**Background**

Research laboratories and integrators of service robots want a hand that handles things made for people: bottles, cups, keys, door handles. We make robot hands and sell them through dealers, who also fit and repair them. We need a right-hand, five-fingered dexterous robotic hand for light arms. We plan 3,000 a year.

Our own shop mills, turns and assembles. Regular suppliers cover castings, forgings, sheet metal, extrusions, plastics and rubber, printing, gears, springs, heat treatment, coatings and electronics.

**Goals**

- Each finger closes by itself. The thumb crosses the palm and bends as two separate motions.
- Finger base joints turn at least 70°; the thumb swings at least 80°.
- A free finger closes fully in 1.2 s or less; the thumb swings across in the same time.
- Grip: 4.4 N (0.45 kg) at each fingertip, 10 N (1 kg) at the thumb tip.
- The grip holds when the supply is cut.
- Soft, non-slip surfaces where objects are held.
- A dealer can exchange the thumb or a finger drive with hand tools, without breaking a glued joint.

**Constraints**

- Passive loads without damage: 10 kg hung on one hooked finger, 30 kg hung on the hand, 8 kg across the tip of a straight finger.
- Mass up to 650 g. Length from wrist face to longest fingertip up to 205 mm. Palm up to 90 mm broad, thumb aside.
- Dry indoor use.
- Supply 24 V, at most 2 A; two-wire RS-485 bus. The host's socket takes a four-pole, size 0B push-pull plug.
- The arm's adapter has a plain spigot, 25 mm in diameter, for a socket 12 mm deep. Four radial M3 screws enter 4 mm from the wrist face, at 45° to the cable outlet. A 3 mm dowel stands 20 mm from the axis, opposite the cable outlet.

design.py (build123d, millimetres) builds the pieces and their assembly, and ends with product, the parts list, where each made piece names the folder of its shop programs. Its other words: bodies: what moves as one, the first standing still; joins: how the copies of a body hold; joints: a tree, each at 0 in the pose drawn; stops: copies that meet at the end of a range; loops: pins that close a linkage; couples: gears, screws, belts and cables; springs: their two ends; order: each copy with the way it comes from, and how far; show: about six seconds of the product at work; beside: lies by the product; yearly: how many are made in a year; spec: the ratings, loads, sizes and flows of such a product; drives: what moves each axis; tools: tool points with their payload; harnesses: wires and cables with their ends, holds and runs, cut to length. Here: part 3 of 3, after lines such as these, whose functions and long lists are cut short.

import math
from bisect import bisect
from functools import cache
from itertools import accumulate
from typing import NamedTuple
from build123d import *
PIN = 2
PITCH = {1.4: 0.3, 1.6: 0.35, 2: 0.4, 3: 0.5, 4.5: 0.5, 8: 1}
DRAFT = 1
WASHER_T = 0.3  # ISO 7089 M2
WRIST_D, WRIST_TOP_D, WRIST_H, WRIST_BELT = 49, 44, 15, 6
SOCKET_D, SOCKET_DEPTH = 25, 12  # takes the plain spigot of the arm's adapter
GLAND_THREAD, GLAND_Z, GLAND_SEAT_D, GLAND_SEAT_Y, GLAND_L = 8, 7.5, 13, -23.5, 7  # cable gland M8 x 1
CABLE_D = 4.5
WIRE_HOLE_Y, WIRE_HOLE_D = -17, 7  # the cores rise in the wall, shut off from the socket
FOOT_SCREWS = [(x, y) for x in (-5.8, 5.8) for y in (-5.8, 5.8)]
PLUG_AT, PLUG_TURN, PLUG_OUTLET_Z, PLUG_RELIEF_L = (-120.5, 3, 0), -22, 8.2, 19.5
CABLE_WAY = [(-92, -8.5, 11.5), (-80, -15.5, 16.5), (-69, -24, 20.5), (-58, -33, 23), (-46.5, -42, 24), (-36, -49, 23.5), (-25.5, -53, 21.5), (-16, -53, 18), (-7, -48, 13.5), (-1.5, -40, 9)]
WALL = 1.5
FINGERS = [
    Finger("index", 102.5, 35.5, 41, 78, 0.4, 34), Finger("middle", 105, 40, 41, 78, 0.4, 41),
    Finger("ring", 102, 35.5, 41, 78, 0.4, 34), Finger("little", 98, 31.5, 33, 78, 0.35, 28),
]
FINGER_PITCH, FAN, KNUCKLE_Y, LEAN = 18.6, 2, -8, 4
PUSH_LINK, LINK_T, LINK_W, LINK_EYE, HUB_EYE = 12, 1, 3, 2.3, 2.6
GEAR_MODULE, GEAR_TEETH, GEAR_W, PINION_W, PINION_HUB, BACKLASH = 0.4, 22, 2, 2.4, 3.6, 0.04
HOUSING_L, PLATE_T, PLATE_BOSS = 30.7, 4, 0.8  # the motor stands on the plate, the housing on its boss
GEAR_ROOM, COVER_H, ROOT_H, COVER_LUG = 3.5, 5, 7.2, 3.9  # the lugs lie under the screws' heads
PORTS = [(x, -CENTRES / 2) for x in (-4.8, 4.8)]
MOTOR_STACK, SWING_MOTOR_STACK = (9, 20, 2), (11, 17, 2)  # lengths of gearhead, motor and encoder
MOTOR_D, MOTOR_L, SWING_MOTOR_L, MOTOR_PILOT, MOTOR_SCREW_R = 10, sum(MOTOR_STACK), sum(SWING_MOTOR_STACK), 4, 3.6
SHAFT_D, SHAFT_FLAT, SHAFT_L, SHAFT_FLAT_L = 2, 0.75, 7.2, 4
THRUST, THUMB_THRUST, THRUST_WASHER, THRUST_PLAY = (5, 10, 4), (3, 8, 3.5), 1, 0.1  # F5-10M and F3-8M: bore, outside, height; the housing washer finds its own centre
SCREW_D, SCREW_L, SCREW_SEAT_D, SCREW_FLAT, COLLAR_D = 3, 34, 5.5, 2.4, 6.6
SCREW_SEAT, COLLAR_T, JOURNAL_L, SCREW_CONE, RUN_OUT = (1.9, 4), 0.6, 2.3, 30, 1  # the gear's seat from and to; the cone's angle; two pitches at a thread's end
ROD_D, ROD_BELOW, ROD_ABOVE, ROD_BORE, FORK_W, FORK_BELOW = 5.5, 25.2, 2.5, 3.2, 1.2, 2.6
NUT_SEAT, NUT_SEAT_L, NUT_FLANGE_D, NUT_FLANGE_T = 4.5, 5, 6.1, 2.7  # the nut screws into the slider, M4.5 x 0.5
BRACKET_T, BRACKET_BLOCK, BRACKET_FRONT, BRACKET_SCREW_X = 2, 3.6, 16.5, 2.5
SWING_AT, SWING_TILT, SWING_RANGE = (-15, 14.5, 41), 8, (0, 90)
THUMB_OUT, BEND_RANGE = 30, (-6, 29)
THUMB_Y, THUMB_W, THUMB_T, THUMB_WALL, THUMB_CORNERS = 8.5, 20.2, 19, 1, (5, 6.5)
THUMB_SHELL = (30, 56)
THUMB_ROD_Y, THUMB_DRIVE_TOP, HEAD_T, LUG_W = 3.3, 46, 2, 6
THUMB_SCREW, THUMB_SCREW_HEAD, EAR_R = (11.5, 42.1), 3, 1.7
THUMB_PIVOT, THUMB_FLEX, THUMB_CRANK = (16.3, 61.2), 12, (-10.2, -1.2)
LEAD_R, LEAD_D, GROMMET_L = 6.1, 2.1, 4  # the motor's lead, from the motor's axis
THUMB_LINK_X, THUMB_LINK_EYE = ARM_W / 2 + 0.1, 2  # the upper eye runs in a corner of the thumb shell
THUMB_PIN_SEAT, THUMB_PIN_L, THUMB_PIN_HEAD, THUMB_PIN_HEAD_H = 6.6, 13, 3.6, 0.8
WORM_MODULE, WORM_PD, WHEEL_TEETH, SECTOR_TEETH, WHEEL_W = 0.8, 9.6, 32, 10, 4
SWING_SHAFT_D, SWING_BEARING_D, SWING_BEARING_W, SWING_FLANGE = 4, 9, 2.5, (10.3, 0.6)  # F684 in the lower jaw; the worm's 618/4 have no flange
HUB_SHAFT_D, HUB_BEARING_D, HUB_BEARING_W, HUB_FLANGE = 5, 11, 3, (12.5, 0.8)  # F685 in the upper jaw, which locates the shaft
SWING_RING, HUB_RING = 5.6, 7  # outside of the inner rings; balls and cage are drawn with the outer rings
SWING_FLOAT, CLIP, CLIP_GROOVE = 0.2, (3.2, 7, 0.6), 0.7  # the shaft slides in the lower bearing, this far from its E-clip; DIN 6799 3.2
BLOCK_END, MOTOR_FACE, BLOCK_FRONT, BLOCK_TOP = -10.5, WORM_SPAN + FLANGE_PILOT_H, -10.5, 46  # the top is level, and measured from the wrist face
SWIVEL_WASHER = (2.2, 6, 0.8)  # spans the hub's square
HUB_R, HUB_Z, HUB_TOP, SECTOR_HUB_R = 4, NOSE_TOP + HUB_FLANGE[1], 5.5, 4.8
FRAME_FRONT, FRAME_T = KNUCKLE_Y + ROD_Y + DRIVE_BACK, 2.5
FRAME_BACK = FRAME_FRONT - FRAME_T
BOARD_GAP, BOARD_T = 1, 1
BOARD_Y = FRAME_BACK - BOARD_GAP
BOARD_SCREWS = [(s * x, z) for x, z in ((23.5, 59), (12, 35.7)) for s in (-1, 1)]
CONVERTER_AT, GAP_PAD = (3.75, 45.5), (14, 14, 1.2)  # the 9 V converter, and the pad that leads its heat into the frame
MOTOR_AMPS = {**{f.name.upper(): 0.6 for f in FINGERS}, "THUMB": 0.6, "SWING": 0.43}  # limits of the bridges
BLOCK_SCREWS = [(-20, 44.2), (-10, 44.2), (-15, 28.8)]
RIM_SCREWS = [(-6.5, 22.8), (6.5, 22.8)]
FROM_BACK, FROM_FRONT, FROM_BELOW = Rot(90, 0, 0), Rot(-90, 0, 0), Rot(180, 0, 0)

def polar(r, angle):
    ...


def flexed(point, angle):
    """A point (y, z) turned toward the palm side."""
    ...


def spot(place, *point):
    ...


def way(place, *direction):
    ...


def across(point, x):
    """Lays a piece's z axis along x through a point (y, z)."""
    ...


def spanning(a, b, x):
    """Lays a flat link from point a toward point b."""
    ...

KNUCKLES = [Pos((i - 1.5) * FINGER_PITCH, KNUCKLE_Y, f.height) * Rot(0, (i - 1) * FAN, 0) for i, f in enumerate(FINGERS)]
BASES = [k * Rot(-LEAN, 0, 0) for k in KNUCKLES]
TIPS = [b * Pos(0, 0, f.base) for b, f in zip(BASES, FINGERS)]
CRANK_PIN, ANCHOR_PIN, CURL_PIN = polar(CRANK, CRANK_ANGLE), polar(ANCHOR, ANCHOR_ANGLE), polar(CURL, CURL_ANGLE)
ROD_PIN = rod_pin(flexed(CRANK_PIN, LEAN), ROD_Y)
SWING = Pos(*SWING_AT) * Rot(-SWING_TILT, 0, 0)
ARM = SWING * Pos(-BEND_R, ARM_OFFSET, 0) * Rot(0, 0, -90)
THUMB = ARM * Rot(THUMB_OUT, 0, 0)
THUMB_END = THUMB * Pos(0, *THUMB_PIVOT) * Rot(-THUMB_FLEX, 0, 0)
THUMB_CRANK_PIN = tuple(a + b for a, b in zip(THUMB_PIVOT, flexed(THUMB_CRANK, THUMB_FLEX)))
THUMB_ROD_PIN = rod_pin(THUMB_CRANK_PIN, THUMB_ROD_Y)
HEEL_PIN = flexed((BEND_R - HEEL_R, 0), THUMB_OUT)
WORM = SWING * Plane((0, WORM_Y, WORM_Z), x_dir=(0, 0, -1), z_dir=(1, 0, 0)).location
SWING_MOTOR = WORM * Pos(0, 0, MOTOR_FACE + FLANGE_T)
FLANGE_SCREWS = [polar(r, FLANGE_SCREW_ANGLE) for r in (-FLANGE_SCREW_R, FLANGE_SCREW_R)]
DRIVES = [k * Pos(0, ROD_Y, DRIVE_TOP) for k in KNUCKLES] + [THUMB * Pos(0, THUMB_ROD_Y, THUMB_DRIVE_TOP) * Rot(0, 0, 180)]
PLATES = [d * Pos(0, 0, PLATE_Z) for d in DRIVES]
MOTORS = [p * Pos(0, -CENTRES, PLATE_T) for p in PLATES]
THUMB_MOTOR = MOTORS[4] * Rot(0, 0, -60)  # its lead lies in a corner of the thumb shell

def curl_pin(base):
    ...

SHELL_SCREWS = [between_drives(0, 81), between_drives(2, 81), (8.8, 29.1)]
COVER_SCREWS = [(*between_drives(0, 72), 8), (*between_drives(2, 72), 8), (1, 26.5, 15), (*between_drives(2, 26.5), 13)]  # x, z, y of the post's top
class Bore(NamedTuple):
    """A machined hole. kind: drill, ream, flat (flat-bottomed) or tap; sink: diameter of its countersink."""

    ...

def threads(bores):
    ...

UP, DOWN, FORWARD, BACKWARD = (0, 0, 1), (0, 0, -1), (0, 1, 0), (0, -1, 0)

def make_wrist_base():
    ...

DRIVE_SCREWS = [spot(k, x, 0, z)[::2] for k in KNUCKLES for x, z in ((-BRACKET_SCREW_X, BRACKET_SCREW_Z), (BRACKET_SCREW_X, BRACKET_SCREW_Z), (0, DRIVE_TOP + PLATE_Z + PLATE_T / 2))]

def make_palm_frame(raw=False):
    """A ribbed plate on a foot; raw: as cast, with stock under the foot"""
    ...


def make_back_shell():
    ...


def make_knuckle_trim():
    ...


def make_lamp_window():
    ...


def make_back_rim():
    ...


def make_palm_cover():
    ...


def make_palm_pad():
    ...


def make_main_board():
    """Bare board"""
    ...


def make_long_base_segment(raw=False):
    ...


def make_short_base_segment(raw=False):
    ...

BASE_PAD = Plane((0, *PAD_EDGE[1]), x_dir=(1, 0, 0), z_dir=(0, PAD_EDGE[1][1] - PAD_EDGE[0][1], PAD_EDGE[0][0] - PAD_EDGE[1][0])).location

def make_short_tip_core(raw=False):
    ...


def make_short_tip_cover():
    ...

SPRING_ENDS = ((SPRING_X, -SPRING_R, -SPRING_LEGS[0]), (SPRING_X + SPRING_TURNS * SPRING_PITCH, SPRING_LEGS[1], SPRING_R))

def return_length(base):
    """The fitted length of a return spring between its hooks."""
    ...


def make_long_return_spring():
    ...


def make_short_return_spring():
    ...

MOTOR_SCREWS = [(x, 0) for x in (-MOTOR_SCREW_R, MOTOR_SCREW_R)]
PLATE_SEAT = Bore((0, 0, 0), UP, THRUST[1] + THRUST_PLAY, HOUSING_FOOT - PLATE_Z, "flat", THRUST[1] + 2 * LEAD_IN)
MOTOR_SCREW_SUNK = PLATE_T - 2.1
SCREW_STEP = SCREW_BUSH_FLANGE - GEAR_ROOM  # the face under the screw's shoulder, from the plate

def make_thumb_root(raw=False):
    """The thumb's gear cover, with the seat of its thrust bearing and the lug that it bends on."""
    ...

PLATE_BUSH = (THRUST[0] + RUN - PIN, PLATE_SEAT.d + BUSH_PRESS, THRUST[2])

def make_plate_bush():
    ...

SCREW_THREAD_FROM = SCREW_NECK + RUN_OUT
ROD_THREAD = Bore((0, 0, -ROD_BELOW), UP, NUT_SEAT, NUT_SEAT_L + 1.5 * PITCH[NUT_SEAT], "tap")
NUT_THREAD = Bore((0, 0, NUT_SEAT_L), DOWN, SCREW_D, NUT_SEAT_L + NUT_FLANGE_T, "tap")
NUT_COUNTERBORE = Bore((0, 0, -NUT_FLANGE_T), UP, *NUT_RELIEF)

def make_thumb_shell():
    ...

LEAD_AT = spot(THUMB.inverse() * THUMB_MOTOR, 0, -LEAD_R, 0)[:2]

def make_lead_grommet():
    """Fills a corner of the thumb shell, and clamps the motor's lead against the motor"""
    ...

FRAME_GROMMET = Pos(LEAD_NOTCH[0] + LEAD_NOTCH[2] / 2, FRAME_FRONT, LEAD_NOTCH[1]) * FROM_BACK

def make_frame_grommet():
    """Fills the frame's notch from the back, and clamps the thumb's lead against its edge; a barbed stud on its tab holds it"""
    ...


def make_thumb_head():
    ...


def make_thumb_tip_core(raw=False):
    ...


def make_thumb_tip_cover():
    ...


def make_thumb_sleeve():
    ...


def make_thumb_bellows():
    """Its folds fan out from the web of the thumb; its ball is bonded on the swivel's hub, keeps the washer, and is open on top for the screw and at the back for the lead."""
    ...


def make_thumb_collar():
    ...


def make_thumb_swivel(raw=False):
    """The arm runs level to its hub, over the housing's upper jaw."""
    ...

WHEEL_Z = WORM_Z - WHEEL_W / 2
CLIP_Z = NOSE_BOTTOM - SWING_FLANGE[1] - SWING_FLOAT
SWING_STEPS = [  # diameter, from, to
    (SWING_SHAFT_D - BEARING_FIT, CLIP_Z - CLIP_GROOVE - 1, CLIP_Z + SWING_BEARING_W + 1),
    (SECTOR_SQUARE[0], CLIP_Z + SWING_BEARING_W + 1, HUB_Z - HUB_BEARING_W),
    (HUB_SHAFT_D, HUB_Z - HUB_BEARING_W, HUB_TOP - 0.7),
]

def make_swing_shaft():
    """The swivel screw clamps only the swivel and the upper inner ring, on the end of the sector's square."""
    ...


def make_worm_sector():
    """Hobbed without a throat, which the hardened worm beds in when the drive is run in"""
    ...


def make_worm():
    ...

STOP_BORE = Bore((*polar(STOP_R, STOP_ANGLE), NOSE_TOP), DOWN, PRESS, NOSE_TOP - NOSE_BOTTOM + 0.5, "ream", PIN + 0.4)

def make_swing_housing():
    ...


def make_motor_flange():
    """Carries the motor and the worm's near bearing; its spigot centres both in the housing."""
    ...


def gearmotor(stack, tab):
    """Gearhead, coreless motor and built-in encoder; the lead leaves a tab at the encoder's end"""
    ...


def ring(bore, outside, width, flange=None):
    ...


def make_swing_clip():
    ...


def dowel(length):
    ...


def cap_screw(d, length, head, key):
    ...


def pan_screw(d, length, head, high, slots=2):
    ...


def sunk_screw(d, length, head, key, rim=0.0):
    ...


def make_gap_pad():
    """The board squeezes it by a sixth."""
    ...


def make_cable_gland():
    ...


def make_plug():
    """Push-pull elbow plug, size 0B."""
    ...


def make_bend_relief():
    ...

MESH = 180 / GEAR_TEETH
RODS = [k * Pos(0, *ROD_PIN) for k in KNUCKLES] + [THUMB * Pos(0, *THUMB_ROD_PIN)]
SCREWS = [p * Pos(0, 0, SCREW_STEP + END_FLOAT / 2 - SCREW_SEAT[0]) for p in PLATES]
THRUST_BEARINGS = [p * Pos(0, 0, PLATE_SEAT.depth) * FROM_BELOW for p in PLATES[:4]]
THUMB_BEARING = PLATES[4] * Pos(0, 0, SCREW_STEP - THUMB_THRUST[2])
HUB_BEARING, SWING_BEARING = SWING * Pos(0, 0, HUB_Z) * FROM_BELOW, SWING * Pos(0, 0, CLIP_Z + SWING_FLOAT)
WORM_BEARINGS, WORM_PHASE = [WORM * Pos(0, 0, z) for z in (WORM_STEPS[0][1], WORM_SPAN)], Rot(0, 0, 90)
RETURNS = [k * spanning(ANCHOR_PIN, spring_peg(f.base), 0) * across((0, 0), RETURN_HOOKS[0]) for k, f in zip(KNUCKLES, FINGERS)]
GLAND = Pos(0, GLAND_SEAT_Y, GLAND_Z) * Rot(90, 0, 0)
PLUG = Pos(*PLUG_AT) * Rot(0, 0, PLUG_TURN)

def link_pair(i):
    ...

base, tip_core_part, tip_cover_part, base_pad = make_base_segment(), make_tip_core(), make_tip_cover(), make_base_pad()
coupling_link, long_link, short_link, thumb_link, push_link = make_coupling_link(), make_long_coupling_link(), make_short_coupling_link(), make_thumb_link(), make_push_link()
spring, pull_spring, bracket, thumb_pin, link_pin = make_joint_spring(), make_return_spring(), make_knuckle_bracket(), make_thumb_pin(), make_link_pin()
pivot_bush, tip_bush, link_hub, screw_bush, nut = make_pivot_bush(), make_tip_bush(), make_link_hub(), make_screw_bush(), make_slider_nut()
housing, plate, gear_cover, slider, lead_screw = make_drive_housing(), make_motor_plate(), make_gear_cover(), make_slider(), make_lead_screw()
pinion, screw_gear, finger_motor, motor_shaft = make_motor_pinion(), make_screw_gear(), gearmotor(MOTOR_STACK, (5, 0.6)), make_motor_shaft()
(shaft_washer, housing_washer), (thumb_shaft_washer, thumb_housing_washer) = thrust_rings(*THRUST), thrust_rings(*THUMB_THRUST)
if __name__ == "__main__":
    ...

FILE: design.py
    swing_inner, worm_outer = ring(SWING_SHAFT_D, SWING_RING, SWING_BEARING_W), ring(SWING_RING + 0.04, SWING_BEARING_D, SWING_BEARING_W)
    pins = {length: dowel(length) for length in (5, 10, 12, 16)}
    case_screw, bracket_screw, flange_screw = cap_screw(1.6, 12, 3, 1.5), cap_screw(1.6, 6, 3, 1.5), sunk_screw(2, 8, 4.48, 1.3)
    motor_screw, thumb_screw = pan_screw(1.4, 4, 2, 0.8, 1), sunk_screw(1.6, 3, THUMB_SCREW_HEAD, 0.9, rim=0.3)
    board_screw, cover_screw, shell_screw = pan_screw(2, 4, 4, 1.6), pan_screw(2, 6, 4, 1.6), pan_screw(2.2, 6.5, 4.2, 1.8)
    frame_screw, wrist_screw, washer = sunk_screw(2, 6, 4.48, 1.3), sunk_screw(3, 8, 6.72, 2), ring(2.2, 5, WASHER_T)

    assembly = Compound(children=[
        Location() * make_wrist_base(),  # Wrist base-1
        Location() * make_palm_frame(),  # Palm frame-1
        Location() * make_back_shell(),  # Back shell-1
        Location() * make_knuckle_trim(),  # Knuckle trim-1
        Location() * make_lamp_window(),  # Lamp window-1
        Location() * make_back_rim(),  # Back rim-1
        Location() * make_palm_cover(),  # Palm cover-1
        Location() * make_palm_pad(),  # Palm pad-1
        Pos(0, BOARD_Y, 0) * FROM_BACK * make_main_board(),  # Main board-1
        Pos(CONVERTER_AT[0], FRAME_BACK, CONVERTER_AT[1]) * FROM_BACK * make_gap_pad(),  # Gap pad-1
        GLAND * Rot(0, 0, 30) * make_cable_gland(),  # Cable gland-1
        PLUG * make_plug(),  # Plug-1
        PLUG * make_bend_relief(),  # Bend relief-1
        *[Pos(x, y, SOCKET_DEPTH) * FROM_BELOW * wrist_screw for x, y in FOOT_SCREWS],  # Wrist screw
        *[Pos(x, FRAME_BACK, z) * FROM_BACK * frame_screw for x, z in DRIVE_SCREWS + BLOCK_SCREWS],  # Frame screw
        *[Pos(x, BOARD_Y - BOARD_T, z) * FROM_BACK * washer for x, z in BOARD_SCREWS],  # Board washer
        *[Pos(x, BOARD_Y - BOARD_T - WASHER_T, z) * FROM_BACK * board_screw for x, z in BOARD_SCREWS],  # Board screw
        *[Pos(x, FRAME_FRONT, z) * FROM_FRONT * shell_screw for x, z in SHELL_SCREWS + RIM_SCREWS],  # Shell screw
        *[Pos(x, y + WALL, z) * FROM_FRONT * cover_screw for x, z, y in COVER_SCREWS],  # Cover screw
        *[k * bracket for k in KNUCKLES],  # Knuckle bracket
        *[BASES[i] * base for i in (0, 2)],  # Base segment
        BASES[1] * make_long_base_segment(),  # Long base segment-1
        BASES[3] * make_short_base_segment(),  # Short base segment-1
        *[b * BASE_PAD * base_pad for b in BASES],  # Base pad
        *[t * tip_core_part for t in TIPS[:3]],  # Tip core
        *[t * tip_cover_part for t in TIPS[:3]],  # Tip cover
        TIPS[3] * make_short_tip_core(),  # Short tip core-1
        TIPS[3] * make_short_tip_cover(),  # Short tip cover-1
        *[place * coupling_link for place in link_pair(0) + link_pair(2)],  # Coupling link
        *[place * long_link for place in link_pair(1)],  # Long coupling link
        *[place * short_link for place in link_pair(3)],  # Short coupling link
        *[place * across((0, 0), 0) * pivot_bush for place in (*KNUCKLES, THUMB, THUMB_END)],  # Pivot bush
        *[t * across((0, 0), 0) * tip_bush for t in TIPS],  # Tip bush
        *[t * spring for t in TIPS],  # Joint spring
        *[RETURNS[i] * pull_spring for i in (0, 2)],  # Return spring
        RETURNS[1] * make_long_return_spring(),  # Long return spring-1
        RETURNS[3] * make_short_return_spring(),  # Short return spring-1
        *[k * spanning(ROD_PIN, flexed(CRANK_PIN, LEAN), -LINK_T / 2) * push_link for k in KNUCKLES],  # Push link
        THUMB * spanning(THUMB_ROD_PIN, THUMB_CRANK_PIN, -LINK_T / 2) * push_link,  # Push link-5
        *[b * across(p, 0) * link_hub for b, p in [*[(b, CRANK_PIN) for b in BASES], (THUMB_END, THUMB_CRANK)]],  # Link hub
        *[place * across((0, 0), -6) * pins[12] for place in (*BASES, *TIPS, THUMB)],  # Joint pin
        *[b * across(CRANK_PIN, -5) * pins[10] for b in BASES],  # Crank pin
        *[k * across(p, 0) * link_pin for k, f in zip(KNUCKLES, FINGERS) for p in (ANCHOR_PIN, curl_pin(f.base))],  # Link pin
        *[r * across((0, 0), -2.5) * pins[5] for r in RODS[:4]],  # Slider pin
        *[r * slider for r in RODS],  # Slider
        *[r * Pos(0, 0, -ROD_BELOW) * nut for r in RODS],  # Slider nut
        *[d * housing for d in DRIVES],  # Drive housing
        *[p * plate for p in PLATES],  # Motor plate
        *[p * gear_cover for p in PLATES[:4]],  # Gear cover
        *[s * lead_screw for s in SCREWS],  # Lead screw
        *[s * Pos(0, 0, SCREW_SEAT[1] - GEAR_W) * screw_gear for s in SCREWS],  # Screw gear
        *[m * Pos(0, 0, -SHAFT_L) * Rot(0, 0, MESH) * pinion for m in MOTORS],  # Motor pinion
        *[m * finger_motor for m in MOTORS[:4]],  # Finger motor
        *[m * Rot(0, 0, MESH) * motor_shaft for m in MOTORS[:4]],  # Finger motor shaft
        THUMB_MOTOR * gearmotor(MOTOR_STACK, (2.4, 1.9)),  # Thumb motor-1
        MOTORS[4] * Rot(0, 0, MESH) * motor_shaft,  # Thumb motor shaft-1
        *[p * Pos(0, 0, SCREW_STEP) * screw_bush for p in PLATES[:4]],  # Screw bush
        PLATES[4] * Pos(0, 0, PLATE_SEAT.depth - PLATE_BUSH[2]) * FROM_BELOW * make_plate_bush(),  # Plate bush-1
        *[b * Pos(0, 0, THRUST_WASHER) * shaft_washer for b in THRUST_BEARINGS],  # Thrust bearing shaft ring
        *[b * housing_washer for b in THRUST_BEARINGS],  # Thrust bearing housing ring
        THUMB_BEARING * Pos(0, 0, THRUST_WASHER) * thumb_shaft_washer,  # Thumb thrust bearing shaft ring-1
        THUMB_BEARING * thumb_housing_washer,  # Thumb thrust bearing housing ring-1
        *[m * Pos(*xy, MOTOR_SCREW_SUNK - PLATE_T) * FROM_BELOW * motor_screw for m in (*MOTORS, SWING_MOTOR) for xy in MOTOR_SCREWS],  # Motor screw
        *[p * Pos(*xy, -COVER_LUG) * FROM_BELOW * case_screw for p in PLATES for xy in PORTS],  # Gear case screw
        *[d * Pos(*xy, BRACKET_T) * bracket_screw for d in DRIVES[:4] for xy in PORTS],  # Bracket screw
        *[DRIVES[4] * Pos(*xy, HEAD_T) * bracket_screw for xy in PORTS],  # Head screw
        PLATES[4] * make_thumb_root(),  # Thumb root-1
        THUMB * make_thumb_head(),  # Thumb head-1
        THUMB * make_thumb_shell(),  # Thumb shell-1
        THUMB * Pos(0, 0, THUMB_SHELL[0]) * make_lead_grommet(),  # Lead grommet-1
        FRAME_GROMMET * make_frame_grommet(),  # Frame grommet-1
        *[THUMB * Pos(s * (THUMB_T / 2 + 0.2), *THUMB_SCREW) * Rot(0, 90 * s, 0) * thumb_screw for s in (-1, 1)],  # Thumb shell screw
        THUMB_END * make_thumb_tip_core(),  # Thumb tip core-1
        THUMB_END * make_thumb_tip_cover(),  # Thumb tip cover-1
        *[THUMB_END * across(p, THUMB_PIN_SEAT) * thumb_pin for p in ((0, 0), THUMB_CRANK)],  # Thumb pin
        *[THUMB * spanning(HEEL_PIN, THUMB_ROD_PIN, x) * thumb_link for x in (-THUMB_LINK_X - LINK_T, THUMB_LINK_X)],  # Thumb link
        *[THUMB * across(p, -8) * pins[16] for p in (HEEL_PIN, THUMB_ROD_PIN)],  # Cross pin

        THUMB * make_thumb_sleeve(),  # Thumb sleeve-1
        ARM * make_thumb_bellows(),  # Thumb bellows-1
        Location() * make_thumb_collar(),  # Thumb collar-1
        SWING * make_thumb_swivel(),  # Thumb swivel-1
        SWING * make_swing_housing(),  # Swing housing-1
        SWING * make_swing_shaft(),  # Swing shaft-1
        SWING * Pos(0, 0, WHEEL_Z) * make_worm_sector(),  # Worm sector-1
        SWING * Pos(STOP_BORE.at) * FROM_BELOW * pins[12],  # Stop pin-1
        WORM * WORM_PHASE * make_worm(),  # Worm-1
        *[b * swing_inner for b in WORM_BEARINGS],  # Worm bearing inner ring
        *[b * worm_outer for b in WORM_BEARINGS],  # Worm bearing outer ring
        HUB_BEARING * ring(HUB_SHAFT_D, HUB_RING, HUB_BEARING_W),  # Hub bearing inner ring-1
        HUB_BEARING * ring(HUB_RING + 0.04, HUB_BEARING_D, HUB_BEARING_W, HUB_FLANGE),  # Hub bearing outer ring-1
        SWING_BEARING * swing_inner,  # Swing bearing inner ring-1
        SWING_BEARING * ring(SWING_RING + 0.04, SWING_BEARING_D, SWING_BEARING_W, SWING_FLANGE),  # Swing bearing outer ring-1
        SWING * Pos(0, 0, CLIP_Z - CLIP[2]) * make_swing_clip(),  # Swing clip-1
        WORM * Pos(0, 0, MOTOR_FACE) * make_motor_flange(),  # Motor flange-1
        SWING_MOTOR * gearmotor(SWING_MOTOR_STACK, (5, 0.6)),  # Swing motor-1
        SWING_MOTOR * WORM_PHASE * motor_shaft,  # Swing motor shaft-1
        *[SWING_MOTOR * Pos(*xy) * flange_screw for xy in FLANGE_SCREWS],  # Flange screw
        SWING * Pos(0, 0, HUB_TOP) * ring(*SWIVEL_WASHER),  # Swivel washer-1
        SWING * Pos(0, 0, HUB_TOP + SWIVEL_WASHER[2]) * cap_screw(2, 6, 3.8, 1.5),  # Swivel screw-1
    ])


# ---- Product

ZINC, A380, EXTRUDED, STAINLESS = "zinc", "aluminium A380", "aluminium 6063-T6", "stainless steel 304"
BLACK, ANODISED, RUBBER, STEEL = "#232426 paint", "black anodised", "#202124 rubber", "stainless steel"
MADE = {
    "Wrist base": ("aluminium 6061-T6", ANODISED),
    "Palm frame": (A380, "aluminium"),
    "Back shell": ("PC-ABS", "#e2e3e6 plastic"),
    "Knuckle trim": ("ABS", "chrome"),
    "Lamp window": ("PC", "#2c2c30 plastic"),
    "Back rim": ("PA6-GF30", "#222326 plastic"),
    "Palm cover": ("PA6-GF30", "#222326 plastic"),
    "Main board": ("FR4", "green"),
    "Link pin": ("stainless steel 420", STEEL),
    "Joint spring": ("spring steel", "steel"),
    **dict.fromkeys(["Return spring", "Long return spring", "Short return spring"], ("spring steel", "blackened steel")),
    "Drive housing": (EXTRUDED, "aluminium"),
    "Swing housing": ("aluminium 6061-T6", ANODISED),
    "Thumb shell": (EXTRUDED, ANODISED),
    "Push link": ("stainless spring steel 301", STEEL),
    "Thumb pin": ("stainless steel 420", STEEL),
    **dict.fromkeys(["Gear cover", "Motor plate"], (A380, "aluminium")),
    "Tip bush": ("nickel silver", "nickel"),
    **dict.fromkeys(["Worm sector", "Pivot bush", "Link hub", "Slider nut", "Screw bush", "Plate bush"], ("phosphor bronze", "bronze")),
    **dict.fromkeys(["Knuckle bracket", "Thumb head"], ("aluminium 6061-T6", ANODISED)),
    **dict.fromkeys(["Base segment", "Long base segment", "Short base segment", "Tip core", "Short tip core", "Thumb tip core", "Thumb swivel"], (ZINC, BLACK)),
    **dict.fromkeys(["Tip cover", "Short tip cover", "Thumb tip cover"], ("silicone", RUBBER)),
    **dict.fromkeys(["Palm pad", "Base pad", "Thumb sleeve", "Thumb bellows", "Thumb collar", "Lead grommet", "Frame grommet"], ("rubber CR", RUBBER)),
    **dict.fromkeys(["Coupling link", "Long coupling link", "Short coupling link", "Thumb link", "Lead screw"], (STAINLESS, STEEL)),
    "Thumb root": (ZINC, "zinc"),
    "Motor pinion": ("stainless steel 303", STEEL),
    **dict.fromkeys(["Slider", "Screw gear"], ("brass C360", "brass")),
    "Motor flange": ("aluminium 6061-T6", "aluminium"),
    "Swing shaft": ("alloy steel 42CrMo4", "blackened steel"),
    "Worm": ("alloy steel 42CrMo4", "steel"),
}
# Screws in metal go in with low-strength threadlocker, which no join lists
STANDARD = {
    "Wrist screw": "ISO10642 M3x8", "Frame screw": "ISO10642 M2x6", "Board screw": "ISO7045 M2x4", "Cover screw": "ISO7045 M2x6", "Shell screw": "TAPPING 2.2x6.5",
    "Gear case screw": "ISO4762 M1.6x12", "Bracket screw": "ISO4762 M1.6x6", "Head screw": "ISO4762 M1.6x6", "Swing clip": "DIN6799 3.2",
    "Flange screw": "ISO10642 M2x8", "Swivel screw": "ISO4762 M2x6", "Board washer": "ISO7089 M2",
}
MOTOR_THREADS = threads([Bore((*polar(MOTOR_SCREW_R, 60 * k), 0), UP, 1.4, 2.6, "tap") for k in range(6)])

pieces = {name: {"folder": name.lower().replace(" ", "_"), "material": material, "finish": finish} for name, (material, finish) in MADE.items()}
pieces |= {name: {"bought": size} for name, size in STANDARD.items()}
pieces["Back shell"]["inside"] = BLACK
nut_seat = {"male": True, "d": NUT_SEAT, "pitch": PITCH[NUT_SEAT], "from": (0, 0, RUN_OUT), "to": (0, 0, NUT_SEAT_L)}
pieces["Slider nut"]["threads"] = [*threads([NUT_THREAD._replace(depth=NUT_THREAD.depth - NUT_COUNTERBORE.depth)]), nut_seat]
pieces["Slider"]["threads"] = threads([ROD_THREAD])
pieces["Lead screw"]["threads"] = [{"male": True, "d": SCREW_D, "pitch": PITCH[SCREW_D], "from": (0, 0, SCREW_THREAD_FROM), "to": (0, 0, SCREW_L)}]
LONG_WINDING, SHORT_WINDING = "4.5 W, 37000 rpm free, 1.2 mN m continuous", "2.5 W, 23000 rpm free, 1 mN m continuous"
for name, winding, ratio, grams in (("Finger motor", LONG_WINDING, 16, 13), ("Thumb motor", LONG_WINDING, 32, 13), ("Swing motor", SHORT_WINDING, 48, 13.5)):
    unit = f"coreless gear motor 10 mm, 9 V {winding}, {ratio}:1, with encoder and lead"
    pieces[name] = {"bought": unit, "material": "steel", "finish": STEEL, "grams": grams, "threads": MOTOR_THREADS}
    pieces[name + " shaft"] = {"bought": unit, "material": "steel", "finish": "steel", "grams": 0.25}
for name, unit, grams in (("Hub bearing", "flanged ball bearing F685, open, 5 x 11 x 3", 1.35), ("Worm bearing", "ball bearing 618/4, open, 4 x 9 x 2.5", 0.63), ("Swing bearing", "flanged ball bearing F684, open, 4 x 9 x 2.5", 0.72)):
    pieces[name + " inner ring"] = {"bought": unit, "material": "steel", "finish": "steel", "grams": grams / 3}
    pieces[name + " outer ring"] = {"bought": unit, "material": "steel", "finish": "steel", "grams": 2 * grams / 3}
for name, unit, grams in (("Thrust bearing", "F5-10M, grooved, 5 x 10 x 4, static rating 830 N", 1.2), ("Thumb thrust bearing", "F3-8M, grooved, 3 x 8 x 3.5, static rating 590 N", 0.85)):
    for part, share in (("shaft ring", 0.65), ("housing ring", 0.35)):
        pieces[f"{name} {part}"] = {"bought": f"thrust ball bearing {unit}", "material": "steel", "finish": "steel", "grams": share * grams}
for name, length, exposed in (("Slider pin", 5, False), ("Crank pin", 10, False), ("Joint pin", 12, True), ("Stop pin", 12, True), ("Cross pin", 16, False)):
    material = "stainless steel 420" if exposed else "bearing steel 100Cr6"  # the pins that carry a screw's thrust are 60 HRC, and greased
    pieces[name] = {"bought": f"hardened dowel pin ISO 8734, {PIN} x {length}", "material": material, "finish": "steel", "grams": round(0.024 * length, 2)}
for name, d, length, head in (("Motor screw", 1.4, 4, "head 2, slotted"), ("Thumb shell screw", 1.6, 3, "countersunk, hexagon socket")):
    thread = {"male": True, "d": d, "pitch": PITCH[d], "from": (0, 0, 0), "to": (0, 0, -length)}
    pieces[name] = {"bought": f"miniature screw M{d} x {length}, {head}, stainless", "material": STAINLESS, "finish": STEEL, "grams": 0.05, "threads": [thread]}
pieces["Swivel washer"] = {"bought": "wide washer M2, 2.2 x 6 x 0.8, stainless", "material": STAINLESS, "finish": STEEL, "grams": 0.15}
pieces["Gap pad"] = {"bought": "thermal gap pad 14 x 14 x 1.2, soft silicone, 3 W/mK, one side adhesive", "material": "silicone", "finish": "#8d9299 rubber", "grams": 0.7}
gland_thread = {"male": True, "d": GLAND_THREAD, "pitch": PITCH[GLAND_THREAD], "from": (0, 0, 0), "to": (0, 0, -4.5)}
pieces["Cable gland"] = {"bought": "nickel-plated brass cable gland M8 x 1, cable 3 to 5 mm", "material": "brass", "finish": "chrome", "grams": 5, "threads": [gland_thread]}
pieces["Plug"] = {"bought": "push-pull elbow plug 0B, 4 pins, with bend relief", "material": "brass", "finish": STEEL, "grams": 13}
pieces["Bend relief"] = {**pieces["Plug"], "material": "TPU", "finish": RUBBER, "grams": 0.7}


def copies(name, *numbers):
    return [f"{name}-{n}" for n in numbers]


def pair(name, n):
    return copies(name, 2 * n - 1, 2 * n)


def bearing(n, name):
    return [f"{name} inner ring-{n}", f"{name} outer ring-{n}"]


def put(what, place=None, direction=None, travel=30):
    step = {"put": [what] if isinstance(what, str) else what}
    return step | ({"from": way(place, *direction), "travel": travel} if direction else {})


def hinge(name, on, place, point=(0, 0), axis=(-1, 0, 0), **more):
    return {"name": name, "type": "hinge", "on": on, "moves": more.pop("moves", name), "at": spot(place, 0, *point), "axis": way(place, *axis), **more}


HAND, LEFT, RIGHT = Location(), (-1, 0, 0), (1, 0, 0)
bodies, joins, joints, stops, loops, couples, springs, drives, order = {"palm": ["Wrist base-1", "Palm frame-1"]}, [], [], [], [], [], [], [], []


def screw_drive(n, name, carrier, motor, shaft, cover):
    """Lists the bodies, joints and gearing of drive n, and returns the steps that build it."""
    place, screw, gear, pinion, plate = DRIVES[n - 1], f"Lead screw-{n}", f"Screw gear-{n}", f"Motor pinion-{n}", f"Motor plate-{n}"
    rod, nut, push_link = f"Slider-{n}", f"Slider nut-{n}", [f"Push link-{n}", f"Link hub-{n}"]
    thrust = [f"Thumb thrust bearing {side} ring-1" if name == "thumb" else f"Thrust bearing {side} ring-{n}" for side in ("shaft", "housing")]
    plain, seat, side = ("Plate bush-1", plate, DOWN) if name == "thumb" else (f"Screw bush-{n}", cover, UP)
    plate, cover = (f"@{name} bush" if part == seat else part for part in (plate, cover))
    bodies[f"{name} slider"] = [rod, nut]
    bodies[f"{name} screw"] = [screw, gear, thrust[0]]
    bodies[f"{name} rotor"] = [shaft, pinion]
    bodies[f"{name} push link"] = push_link
    joins.extend([[gear, screw, "press"], [plain, seat, "press"], [*push_link, "press"]])
    joins.append([pinion, shaft, "glue"])  # the flat carries the torque; retaining compound spares the gearhead a press
    joints.append({**hinge(f"{name} slider", carrier, place, axis=UP), "type": "slide"})
    joints.append(hinge(f"{name} screw", carrier, PLATES[n - 1], axis=UP))
    joints.append(hinge(f"{name} rotor", carrier, MOTORS[n - 1], axis=UP))
    couples.append({"follows": f"{name} screw", "drive": f"{name} slider", "ratio": -360 / PITCH[SCREW_D], "between": [screw, nut]})
    couples.append({"follows": f"{name} rotor", "drive": f"{name} screw", "ratio": -1, "between": [pinion, gear]})
    order.extend([
        {"group": f"{name} screw", "steps": [put(screw), put(gear, place, DOWN)]},
        {"group": f"{name} bush", "steps": [put(seat), put(plain, place, side)]},
        {"group": f"{name} slider", "steps": [put(rod), put(nut, place, DOWN)]},
        {"group": f"{name} push link", "steps": [put(push_link[0]), put(push_link[1], RODS[n - 1], LEFT)]},
    ])
    gearing = [put(pinion, place, DOWN), put(f"@{name} screw", place, DOWN, 40)]
    gearing.insert(2 if name == "thumb" else 0, put(thrust, place, DOWN))
    return [
        put(plate), put([motor, shaft], place, UP), put(pair("Motor screw", n), place, DOWN),
        *gearing, put(cover, place, DOWN), put(f"@{name} slider", place, UP, 40),
        put(f"Drive housing-{n}", place, UP, 55), put(pair("Gear case screw", n), place, DOWN),
    ]


SEGMENTS = [
    ("Base segment-1", pair("Coupling link", 1), "Return spring-1"), ("Long base segment-1", pair("Long coupling link", 1), "Long return spring-1"),
    ("Base segment-2", pair("Coupling link", 2), "Return spring-2"), ("Short base segment-1", pair("Short coupling link", 1), "Short return spring-1"),
]
TIP_COPIES = [(f"Tip core-{n}", f"Tip cover-{n}") for n in (1, 2, 3)] + [("Short tip core-1", "Short tip cover-1")]
for n, (finger, knuckle, leaning, tip, (segment, links, pull), (core, cover)) in enumerate(zip(FINGERS, KNUCKLES, BASES, TIPS, SEGMENTS, TIP_COPIES), 1):
    name, motor = finger.name, [f"Finger motor-{n}", f"Finger motor shaft-{n}"]
    base_pins, link_pins = [f"Joint pin-{n}", f"Joint pin-{n + 4}", f"Crank pin-{n}"], pair("Link pin", n)
    bodies[f"{name} base"] = [segment, f"Base pad-{n}", *base_pins, f"Joint spring-{n}", pull]
    bodies[f"{name} tip"] = [core, cover, f"Tip bush-{n}"]
    bodies[f"{name} coupler"] = links + link_pins
    joints.append(hinge(f"{name} knuckle", "palm", knuckle, moves=f"{name} base", range=[0, finger.travel]))
    joints.append(hinge(f"{name} middle joint", f"{name} base", tip, moves=f"{name} tip"))
    joints.append(hinge(f"{name} coupler", "palm", knuckle, ANCHOR_PIN))
    joints.append(hinge(f"{name} push link", f"{name} base", leaning, CRANK_PIN))
    steps = screw_drive(n, name, "palm", *motor, f"Gear cover-{n}")
    bodies[f"{name} slider"].append(f"Slider pin-{n}")
    stops.append({"joint": f"{name} knuckle", "at": 0, "between": [f"Slider nut-{n}", f"Drive housing-{n}"]})
    loops.append({"between": [f"{name} coupler", f"{name} tip"], "at": spot(tip, 0, *CURL_PIN), "axis": way(knuckle, *LEFT)})
    loops.append({"between": [f"{name} push link", f"{name} slider"], "at": spot(knuckle, 0, *ROD_PIN), "axis": way(knuckle, *LEFT)})
    joins += [[pin, segment, "press"] for pin in base_pins] + [[pin, bar, "press"] for pin in link_pins for bar in links]
    joins += [[f"Slider pin-{n}", f"Slider-{n}", "press"], [cover, core, "overmould"], [f"Base pad-{n}", segment, "glue"]]
    joins += [[f"Pivot bush-{n}", f"Knuckle bracket-{n}", "press"], [f"Tip bush-{n}", core, "press"]]
    # The springs only keep the play out of the linkage, with 8.5 to 12 N mm at the open knuckle; the screw moves the finger both ways
    springs.append({"copy": f"Joint spring-{n}", "from": [f"{name} base", spot(tip, *SPRING_ENDS[0])], "to": [f"{name} tip", spot(tip, *SPRING_ENDS[1])]})
    springs.append({"copy": pull, "from": [f"{name} coupler", spot(RETURNS[n - 1], 0, 0, 0)], "to": [f"{name} base", spot(RETURNS[n - 1], 0, 0, return_length(finger.base))]})
    # 1.15 mN m (1.37 at the current limit) x 16 x 0.73 on an M3 screw of 30 % efficiency in MoS2 grease: 50 N (60 N), on an arm of 12.4 mm or more, less 13 % in guide and pins
    # The speed is that of a free finger, at 36100 rpm; at the rated torque it is a fifth less
    drives.append({"joint": f"{name} knuckle", "by": motor, "rated": 0.54, "peak": 0.65, "speed": 78})
    order.append({"group": f"{name} tip", "steps": [put(core), put(cover, tip, UP, 45), put(f"Tip bush-{n}", knuckle, LEFT), put(f"Joint spring-{n}", knuckle, RIGHT)]})
    order.append({"group": f"{name} link", "steps": [put(links[0]), put(link_pins, knuckle, RIGHT)]})
    order.append({"group": f"{name} bracket", "steps": [put(f"Knuckle bracket-{n}"), put(f"Pivot bush-{n}", knuckle, LEFT)]})
    order.append({"group": name, "steps": steps + [
        put(f"@{name} bracket", knuckle, UP), put(pair("Bracket screw", n), knuckle, UP), put(f"@{name} push link", knuckle, UP), put(f"Slider pin-{n}", knuckle, RIGHT),
        put(pull, knuckle, UP), put(f"@{name} link", knuckle, LEFT), put(f"@{name} tip", knuckle, RIGHT), put(links[1], knuckle, RIGHT),
        put(segment, leaning, BACKWARD), put(base_pins, knuckle, RIGHT), put(f"Base pad-{n}", leaning * BASE_PAD, UP),
    ]})

bodies["swivel"] = ["Thumb swivel-1", "Thumb bellows-1", "Swing shaft-1", "Swing clip-1", "Worm sector-1", "Swivel washer-1", "Swivel screw-1", "Joint pin-9", "Hub bearing inner ring-1", "Swing bearing inner ring-1"]
bodies["worm"] = ["Worm-1", "Swing motor shaft-1", *pair("Worm bearing inner ring", 1)]
bodies["thumb"] = [
    "Thumb root-1", "Motor plate-5", "Drive housing-5", "Thumb head-1", "Thumb shell-1", "Lead grommet-1", "Thumb sleeve-1", "Thumb motor-1", "Plate bush-1", "Thumb thrust bearing housing ring-1",
    *pair("Pivot bush", 3), *pair("Motor screw", 5), *pair("Gear case screw", 5), *pair("Head screw", 1), *pair("Thumb shell screw", 1),
]
bodies["thumb tip"] = ["Thumb tip core-1", "Thumb tip cover-1", *pair("Thumb pin", 1)]
bodies["thumb coupler"] = pair("Thumb link", 1) + ["Cross pin-1"]
joints += [
    hinge("thumb swing", "palm", SWING, axis=DOWN, moves="swivel", range=SWING_RANGE),
    hinge("worm", "palm", WORM, axis=UP),
    hinge("thumb bend", "swivel", THUMB, moves="thumb", range=BEND_RANGE),
    hinge("thumb tip joint", "thumb", THUMB_END, moves="thumb tip"),
    hinge("thumb coupler", "swivel", THUMB, HEEL_PIN),
    hinge("thumb push link", "thumb tip", THUMB_END, THUMB_CRANK),
]
order.append({"group": "thumb root", "steps": [put("Thumb root-1"), put("Pivot bush-5", THUMB, LEFT)]})
thumb_steps = screw_drive(5, "thumb", "thumb", "Thumb motor-1", "Thumb motor shaft-1", "@thumb root")
bodies["thumb slider"].append("Cross pin-2")
loops += [{"between": [body, "thumb slider"], "at": spot(THUMB, 0, *THUMB_ROD_PIN), "axis": way(THUMB, *LEFT)} for body in ("thumb coupler", "thumb push link")]
couples.append({"follows": "worm", "drive": "thumb swing", "ratio": WHEEL_TEETH, "between": ["Worm-1", "Worm sector-1"]})
joins += [["Cross pin-1", bar, "press"] for bar in pair("Thumb link", 1)] + [[pin, "Thumb tip core-1", "press"] for pin in pair("Thumb pin", 1)]
joins += [[outer, "Swing housing-1", "press"] for outer in ("Hub bearing outer ring-1", "Swing bearing outer ring-1", "Stop pin-1")] + [[inner, "Worm-1", "press"] for inner in pair("Worm bearing inner ring", 1)]
joins += [
    ["Joint pin-9", "Thumb swivel-1", "press"], ["Cross pin-2", "Slider-5", "press"], ["Worm sector-1", "Swing shaft-1", "press"],
    ["Pivot bush-5", "Thumb root-1", "press"], ["Pivot bush-6", "Thumb head-1", "press"], ["Lead grommet-1", "Thumb shell-1", "glue"], ["Frame grommet-1", "Palm frame-1", "snap"],
    ["Thumb tip cover-1", "Thumb tip core-1", "overmould"], ["Knuckle trim-1", "Back shell-1", "glue"], ["Lamp window-1", "Back shell-1", "glue"], ["Gap pad-1", "Palm frame-1", "glue"],
    ["Palm pad-1", "Palm cover-1", "snap"], ["Thumb collar-1", "Palm cover-1", "glue"], ["Thumb bellows-1", "Thumb swivel-1", "glue"], ["Thumb sleeve-1", "Thumb shell-1", "glue"],
]
drives += [
    {"joint": "thumb bend", "by": ["Thumb motor-1", "Thumb motor shaft-1"], "rated": 1.14, "peak": 1.3, "speed": 35},  # 100 N (114 N) on an arm of 12.3 mm or more, less 7 %
    {"joint": "thumb swing", "by": ["Swing motor-1", "Swing motor shaft-1"], "rated": 0.4, "peak": 0.6, "speed": 89},  # peak: 1.45 mN m x 48 x 0.7 x 32 x 0.4, or 47 N on the teeth
]

order += [
    {"group": "swing motor", "steps": [put("Motor flange-1"), put(["Swing motor-1", "Swing motor shaft-1"], WORM, UP), put(pair("Motor screw", 6), WORM, DOWN)]},
    {"group": "worm", "steps": [put("Worm-1"), put(bearing(1, "Worm bearing"), WORM, DOWN), put(bearing(2, "Worm bearing"), WORM, UP)]},
    {"group": "swing drive", "steps": [
        put("Swing housing-1"), put("@worm", WORM, UP), put("@swing motor", WORM, UP), put(pair("Flange screw", 1), WORM, UP, 45),
        put("Worm sector-1", SWING, FORWARD), put("Stop pin-1", SWING, UP), put("Swing shaft-1", SWING, DOWN),
        put(bearing(1, "Hub bearing"), SWING, UP), put(bearing(1, "Swing bearing"), SWING, DOWN), put("Swing clip-1", SWING, LEFT),
    ]},
    {"group": "thumb tip", "steps": [put("Thumb tip core-1"), put("Thumb tip cover-1", THUMB_END, UP)]},
    {"group": "thumb head", "steps": [put("Thumb head-1"), put("Pivot bush-6", THUMB, LEFT)]},
    {"group": "thumb", "steps": thumb_steps + [
        put("Thumb shell-1", THUMB, UP), put("@thumb head", THUMB, UP), put(pair("Head screw", 1), THUMB, UP),
        put("Thumb shell screw-1", THUMB, LEFT), put("Thumb shell screw-2", THUMB, RIGHT), put("Lead grommet-1", THUMB, DOWN, 10), put("@thumb push link", THUMB, UP),
        put(pair("Thumb link", 1), THUMB * spanning(HEEL_PIN, THUMB_ROD_PIN, 0), LEFT, 70), put("Cross pin-2", THUMB, LEFT),
        put("@thumb tip", THUMB_END, UP), put("Thumb pin-1", THUMB, RIGHT), put("Thumb pin-2", THUMB, RIGHT),
        put("Thumb swivel-1", ARM, DOWN), put(["Joint pin-9", "Cross pin-1"], THUMB, LEFT),
        put("Swivel washer-1", SWING, UP, 50), put("Thumb bellows-1", SWING, UP, 60), put("Thumb sleeve-1", THUMB, UP, 120),
    ]},
    {"group": "shell", "steps": [put("Back shell-1"), put("Lamp window-1", HAND, FORWARD), put("Knuckle trim-1", HAND, UP)]},
    {"group": "cover", "steps": [put("Palm cover-1"), put("Thumb collar-1", HAND, FORWARD)]},
    put("Palm frame-1"), put("@swing drive", HAND, LEFT, 70), put(copies("Frame screw", 13, 14, 15), HAND, BACKWARD),
    *[step for n, f in enumerate(FINGERS) for step in (put(f"@{f.name}", HAND, FORWARD, 40), put(copies("Frame screw", *range(3 * n + 1, 3 * n + 4)), HAND, BACKWARD))],
    put("Wrist base-1", HAND, DOWN), put(copies("Wrist screw", 1, 2, 3, 4), HAND, DOWN), put("Cable gland-1", HAND, BACKWARD),
    put("Gap pad-1", HAND, BACKWARD), put("Main board-1", HAND, BACKWARD), *[put(copies(name, 1, 2, 3, 4), HAND, BACKWARD) for name in ("Board washer", "Board screw")], put(["Plug-1", "Bend relief-1"], HAND, UP),
    put("Back rim-1", HAND, BACKWARD), put(copies("Shell screw", 4, 5), HAND, FORWARD, 45),
    put("@cover", HAND, (0, *polar(1, -DRAFT)), 50), put(copies("Cover screw", 1, 2, 3, 4), HAND, FORWARD),
    {"put": ["@thumb"], "path": [way(SWING, 0, 0, SWING_STEPS[-1][2] - HUB_Z + 0.4), (0, 50, 0)]}, put("Swivel screw-1", SWING, UP, 50),
    {"put": ["Frame grommet-1"], "path": [(0, -FRAME_T - 0.1, 0), (2, 0, 0), (0, -20, 0)]}, put("@shell", HAND, BACKWARD), put(copies("Shell screw", 1, 2, 3), HAND, FORWARD, 45), put("Palm pad-1", HAND, FORWARD),
]

# Rails: 24 V, 2 A from the host, through the supply cable to J1, fuse F1 and diode D1; 9 V, 5 A from U1 for the motors alone;
#   3.3 V, 0.6 A from U2, straight off the 24 V, for controller U3, RS-485 transceiver U4 and the encoders, which keep their counts if the 9 V trips.
# Motors, limited to MOTOR_AMPS, each with its encoder on one six-wire lead: index (J2) and middle (J3) on bridge U5,
#   ring (J4) and little (J5) on U6, thumb bend (J6) and swing (J7) on U7.
# Stop: the host cuts the 24 V. Screws and worm lock themselves, so there are no brakes.
# Zero: the hand opens at reduced current, which lets go of what it holds, and each encoder is set at a metal stop: a finger's nut
#   on the end of its guide, the thumb's cross pin on the thumb head, and the end of the sector's slot on the stop pin.


def motor_lead(axis, socket, motor, at, out, row, run, plugged="Board screw-1", **more):
    """The six wires that a motor comes with, ending in a plug on the board"""
    nets = [(f"{axis}_M1", "red", MOTOR_AMPS[axis]), (f"{axis}_M2", "black", MOTOR_AMPS[axis]), ("+3V3", "orange", 0.01), ("GND", "blue", 0.01), (f"{axis}_A", "yellow", 0.001), (f"{axis}_B", "white", 0.001)]
    return {
        "name": f"{axis.title()} lead", "after": plugged,
        "ends": {"motor": {"on": motor, "by": "lead", "at": at, "out": out, "row": row, "pitch": 0.75}, "board": {"board": "Main board-1", "ref": socket, "keyed": "reaches no other socket", "after": plugged}},
        "runs": [["motor", *run, "board"]],
        "wires": [[net, f"motor.{pin}", f"board.{pin}", f"AWG32 {colour} silicone", amps] for pin, (net, colour, amps) in enumerate(nets, 1)],
        **more,
    }


SUPPLY = [("RS485_A", "white", 0.05), ("RS485_B", "green", 0.05), ("GND", "black", 1.5), ("+24V_IN", "red", 1.5)]
harnesses = [
    motor_lead(f.name.upper(), f"J{n + 1}", f"Finger motor-{n}", spot(m, 0, -MOTOR_D / 2 - 0.6, MOTOR_L - 2.5), BACKWARD, way(m, *LEFT), [length])
    for n, (f, m, length) in enumerate(zip(FINGERS, MOTORS, (21, 19, 17, 19)), 1)
]
harnesses += [
    motor_lead(
        "THUMB", "J6", "Thumb motor-1", spot(THUMB_MOTOR, 0, -LEAD_R, MOTOR_L - 3.7), way(THUMB, *DOWN), way(THUMB_MOTOR, *RIGHT),
        [9, "thumb", 74, spot(SWING, -13, 2.5, 19), spot(SWING, -6.8, 3, 10), spot(SWING, -5.5, -3, 3.5), spot(SWING, -13, -10, 1.5), "palm", 10.5],
        after="Thumb motor-1", plugged="Swivel screw-1",
        holds={
            "thumb": {"by": "Lead grommet-1", "at": spot(THUMB, *LEAD_AT, THUMB_SHELL[0] + GROMMET_L / 2), "along": way(THUMB, *DOWN)},
            "palm": {"by": "Frame grommet-1", "at": spot(FRAME_GROMMET, -LEAD_D / 2, 0, FRAME_T / 2), "along": BACKWARD, "after": "Frame grommet-1"},
        },
    ),
    motor_lead("SWING", "J7", "Swing motor-1", spot(SWING_MOTOR, 0, -MOTOR_D / 2 - 0.6, SWING_MOTOR_L - 2.5), way(SWING_MOTOR, *BACKWARD), way(SWING_MOTOR, *LEFT), [14]),
    {
        "name": "Supply cable", "after": "Plug-1",
        "ends": {
            "plug": {"on": "Bend relief-1", "by": "mould", "at": spot(PLUG, PLUG_RELIEF_L, 0, PLUG_OUTLET_Z), "out": way(PLUG, *RIGHT)},  # the cores are soldered in the plug, and its collet grips the jacket
            "strip": {"by": "strip", "at": (0, GLAND_SEAT_Y + 2, GLAND_Z), "along": FORWARD},
            "board": {"board": "Main board-1", "ref": "J1", "fitted_in_place": True},
        },
        "holds": {"gland": {"by": "Cable gland-1", "at": spot(GLAND, 0, 0, 1), "along": FORWARD}},
        "runs": [
            {"via": ["plug", 135, *CABLE_WAY, "gland"], "dressed": True},
            ["gland", 3, "strip", 22, (0, WIRE_HOLE_Y + 1.5, WRIST_H), "board"],
        ],
        "cables": [{"kind": "4x0.2 PUR cable", "d": CABLE_D, "from": "plug", "to": "strip", "cores": [[net, str(pin), str(pin), colour, amps] for pin, (net, colour, amps) in enumerate(SUPPLY, 1)]}],
        "wires": [[net, f"strip.{pin}", f"board.{pin}", f"0.2 mm2 {colour}", amps] for pin, (net, colour, amps) in enumerate(SUPPLY, 1)],
    },
]


def grasp(fingers, swing, bend, seconds):
    return {"move": {**{f"{f.name} knuckle": a for f, a in zip(FINGERS, fingers)}, "thumb swing": swing, "thumb bend": bend}, "seconds": seconds}


product = {
    "name": "Five-finger robot hand",
    "yearly": 3000,
    "pieces": pieces,
    "bodies": bodies,
    "joins": joins,
    "joints": joints,
    "stops": stops,
    "loops": loops,
    "couples": couples,
    "springs": springs,
    "drives": drives,
    "tools": [{"on": cover, "at": spot(tip, 0, 12, f.tip - 6), "payload_kg": 0.45} for (_, cover), tip, f in zip(TIP_COPIES, TIPS, FINGERS)]
    + [{"on": "Thumb tip cover-1", "at": spot(THUMB_END, 0, 0, 14), "payload_kg": 1}],
    "harnesses": harnesses,
    "order": order,
    "show": [
        grasp((20, 20, 0, 0), 74, -6, 0.9), grasp((47, 49, 0, 0), 74, 6, 0.6),
        grasp((5, 5, 5, 5), 80, -6, 0.6), grasp((36, 36, 40, 44), 80, 0, 0.6),
        grasp((0, 0, 0, 0), 0, 0, 0.9), grasp((65, 78, 78, 78), 0, 15, 1),
        grasp((0, 0, 0, 0), 0, 15, 1), grasp((0, 0, 0, 0), 20, 27, 0.4), grasp((0, 0, 0, 0), 0, 0, 0.8),
    ],
    "beside": ["Plug-1", "Bend relief-1"],
    "spec": {
        "grams": 545, "size": [None, None, 184], "volts": 24, "watts": 48,
        "loads": [
            {"on": "Long base segment-1", "newtons": 98, "way": BACKWARD, "at": spot(BASES[1], 0, 9, 20)},  # 10 kg hung on one finger
            {"on": "Palm frame-1", "newtons": 294, "way": UP, "at": (0, FRAME_FRONT, 88)},  # 30 kg hung on the hand
            {"on": "Tip core-1", "newtons": 78, "way": BACKWARD, "at": spot(TIPS[0], 0, 10, 34)},  # 8 kg on the tip of a straight finger
            {"on": "Thumb tip core-1", "newtons": 10, "way": way(THUMB_END, *BACKWARD), "at": spot(THUMB_END, 0, -5, 14)},
        ],
    },
}
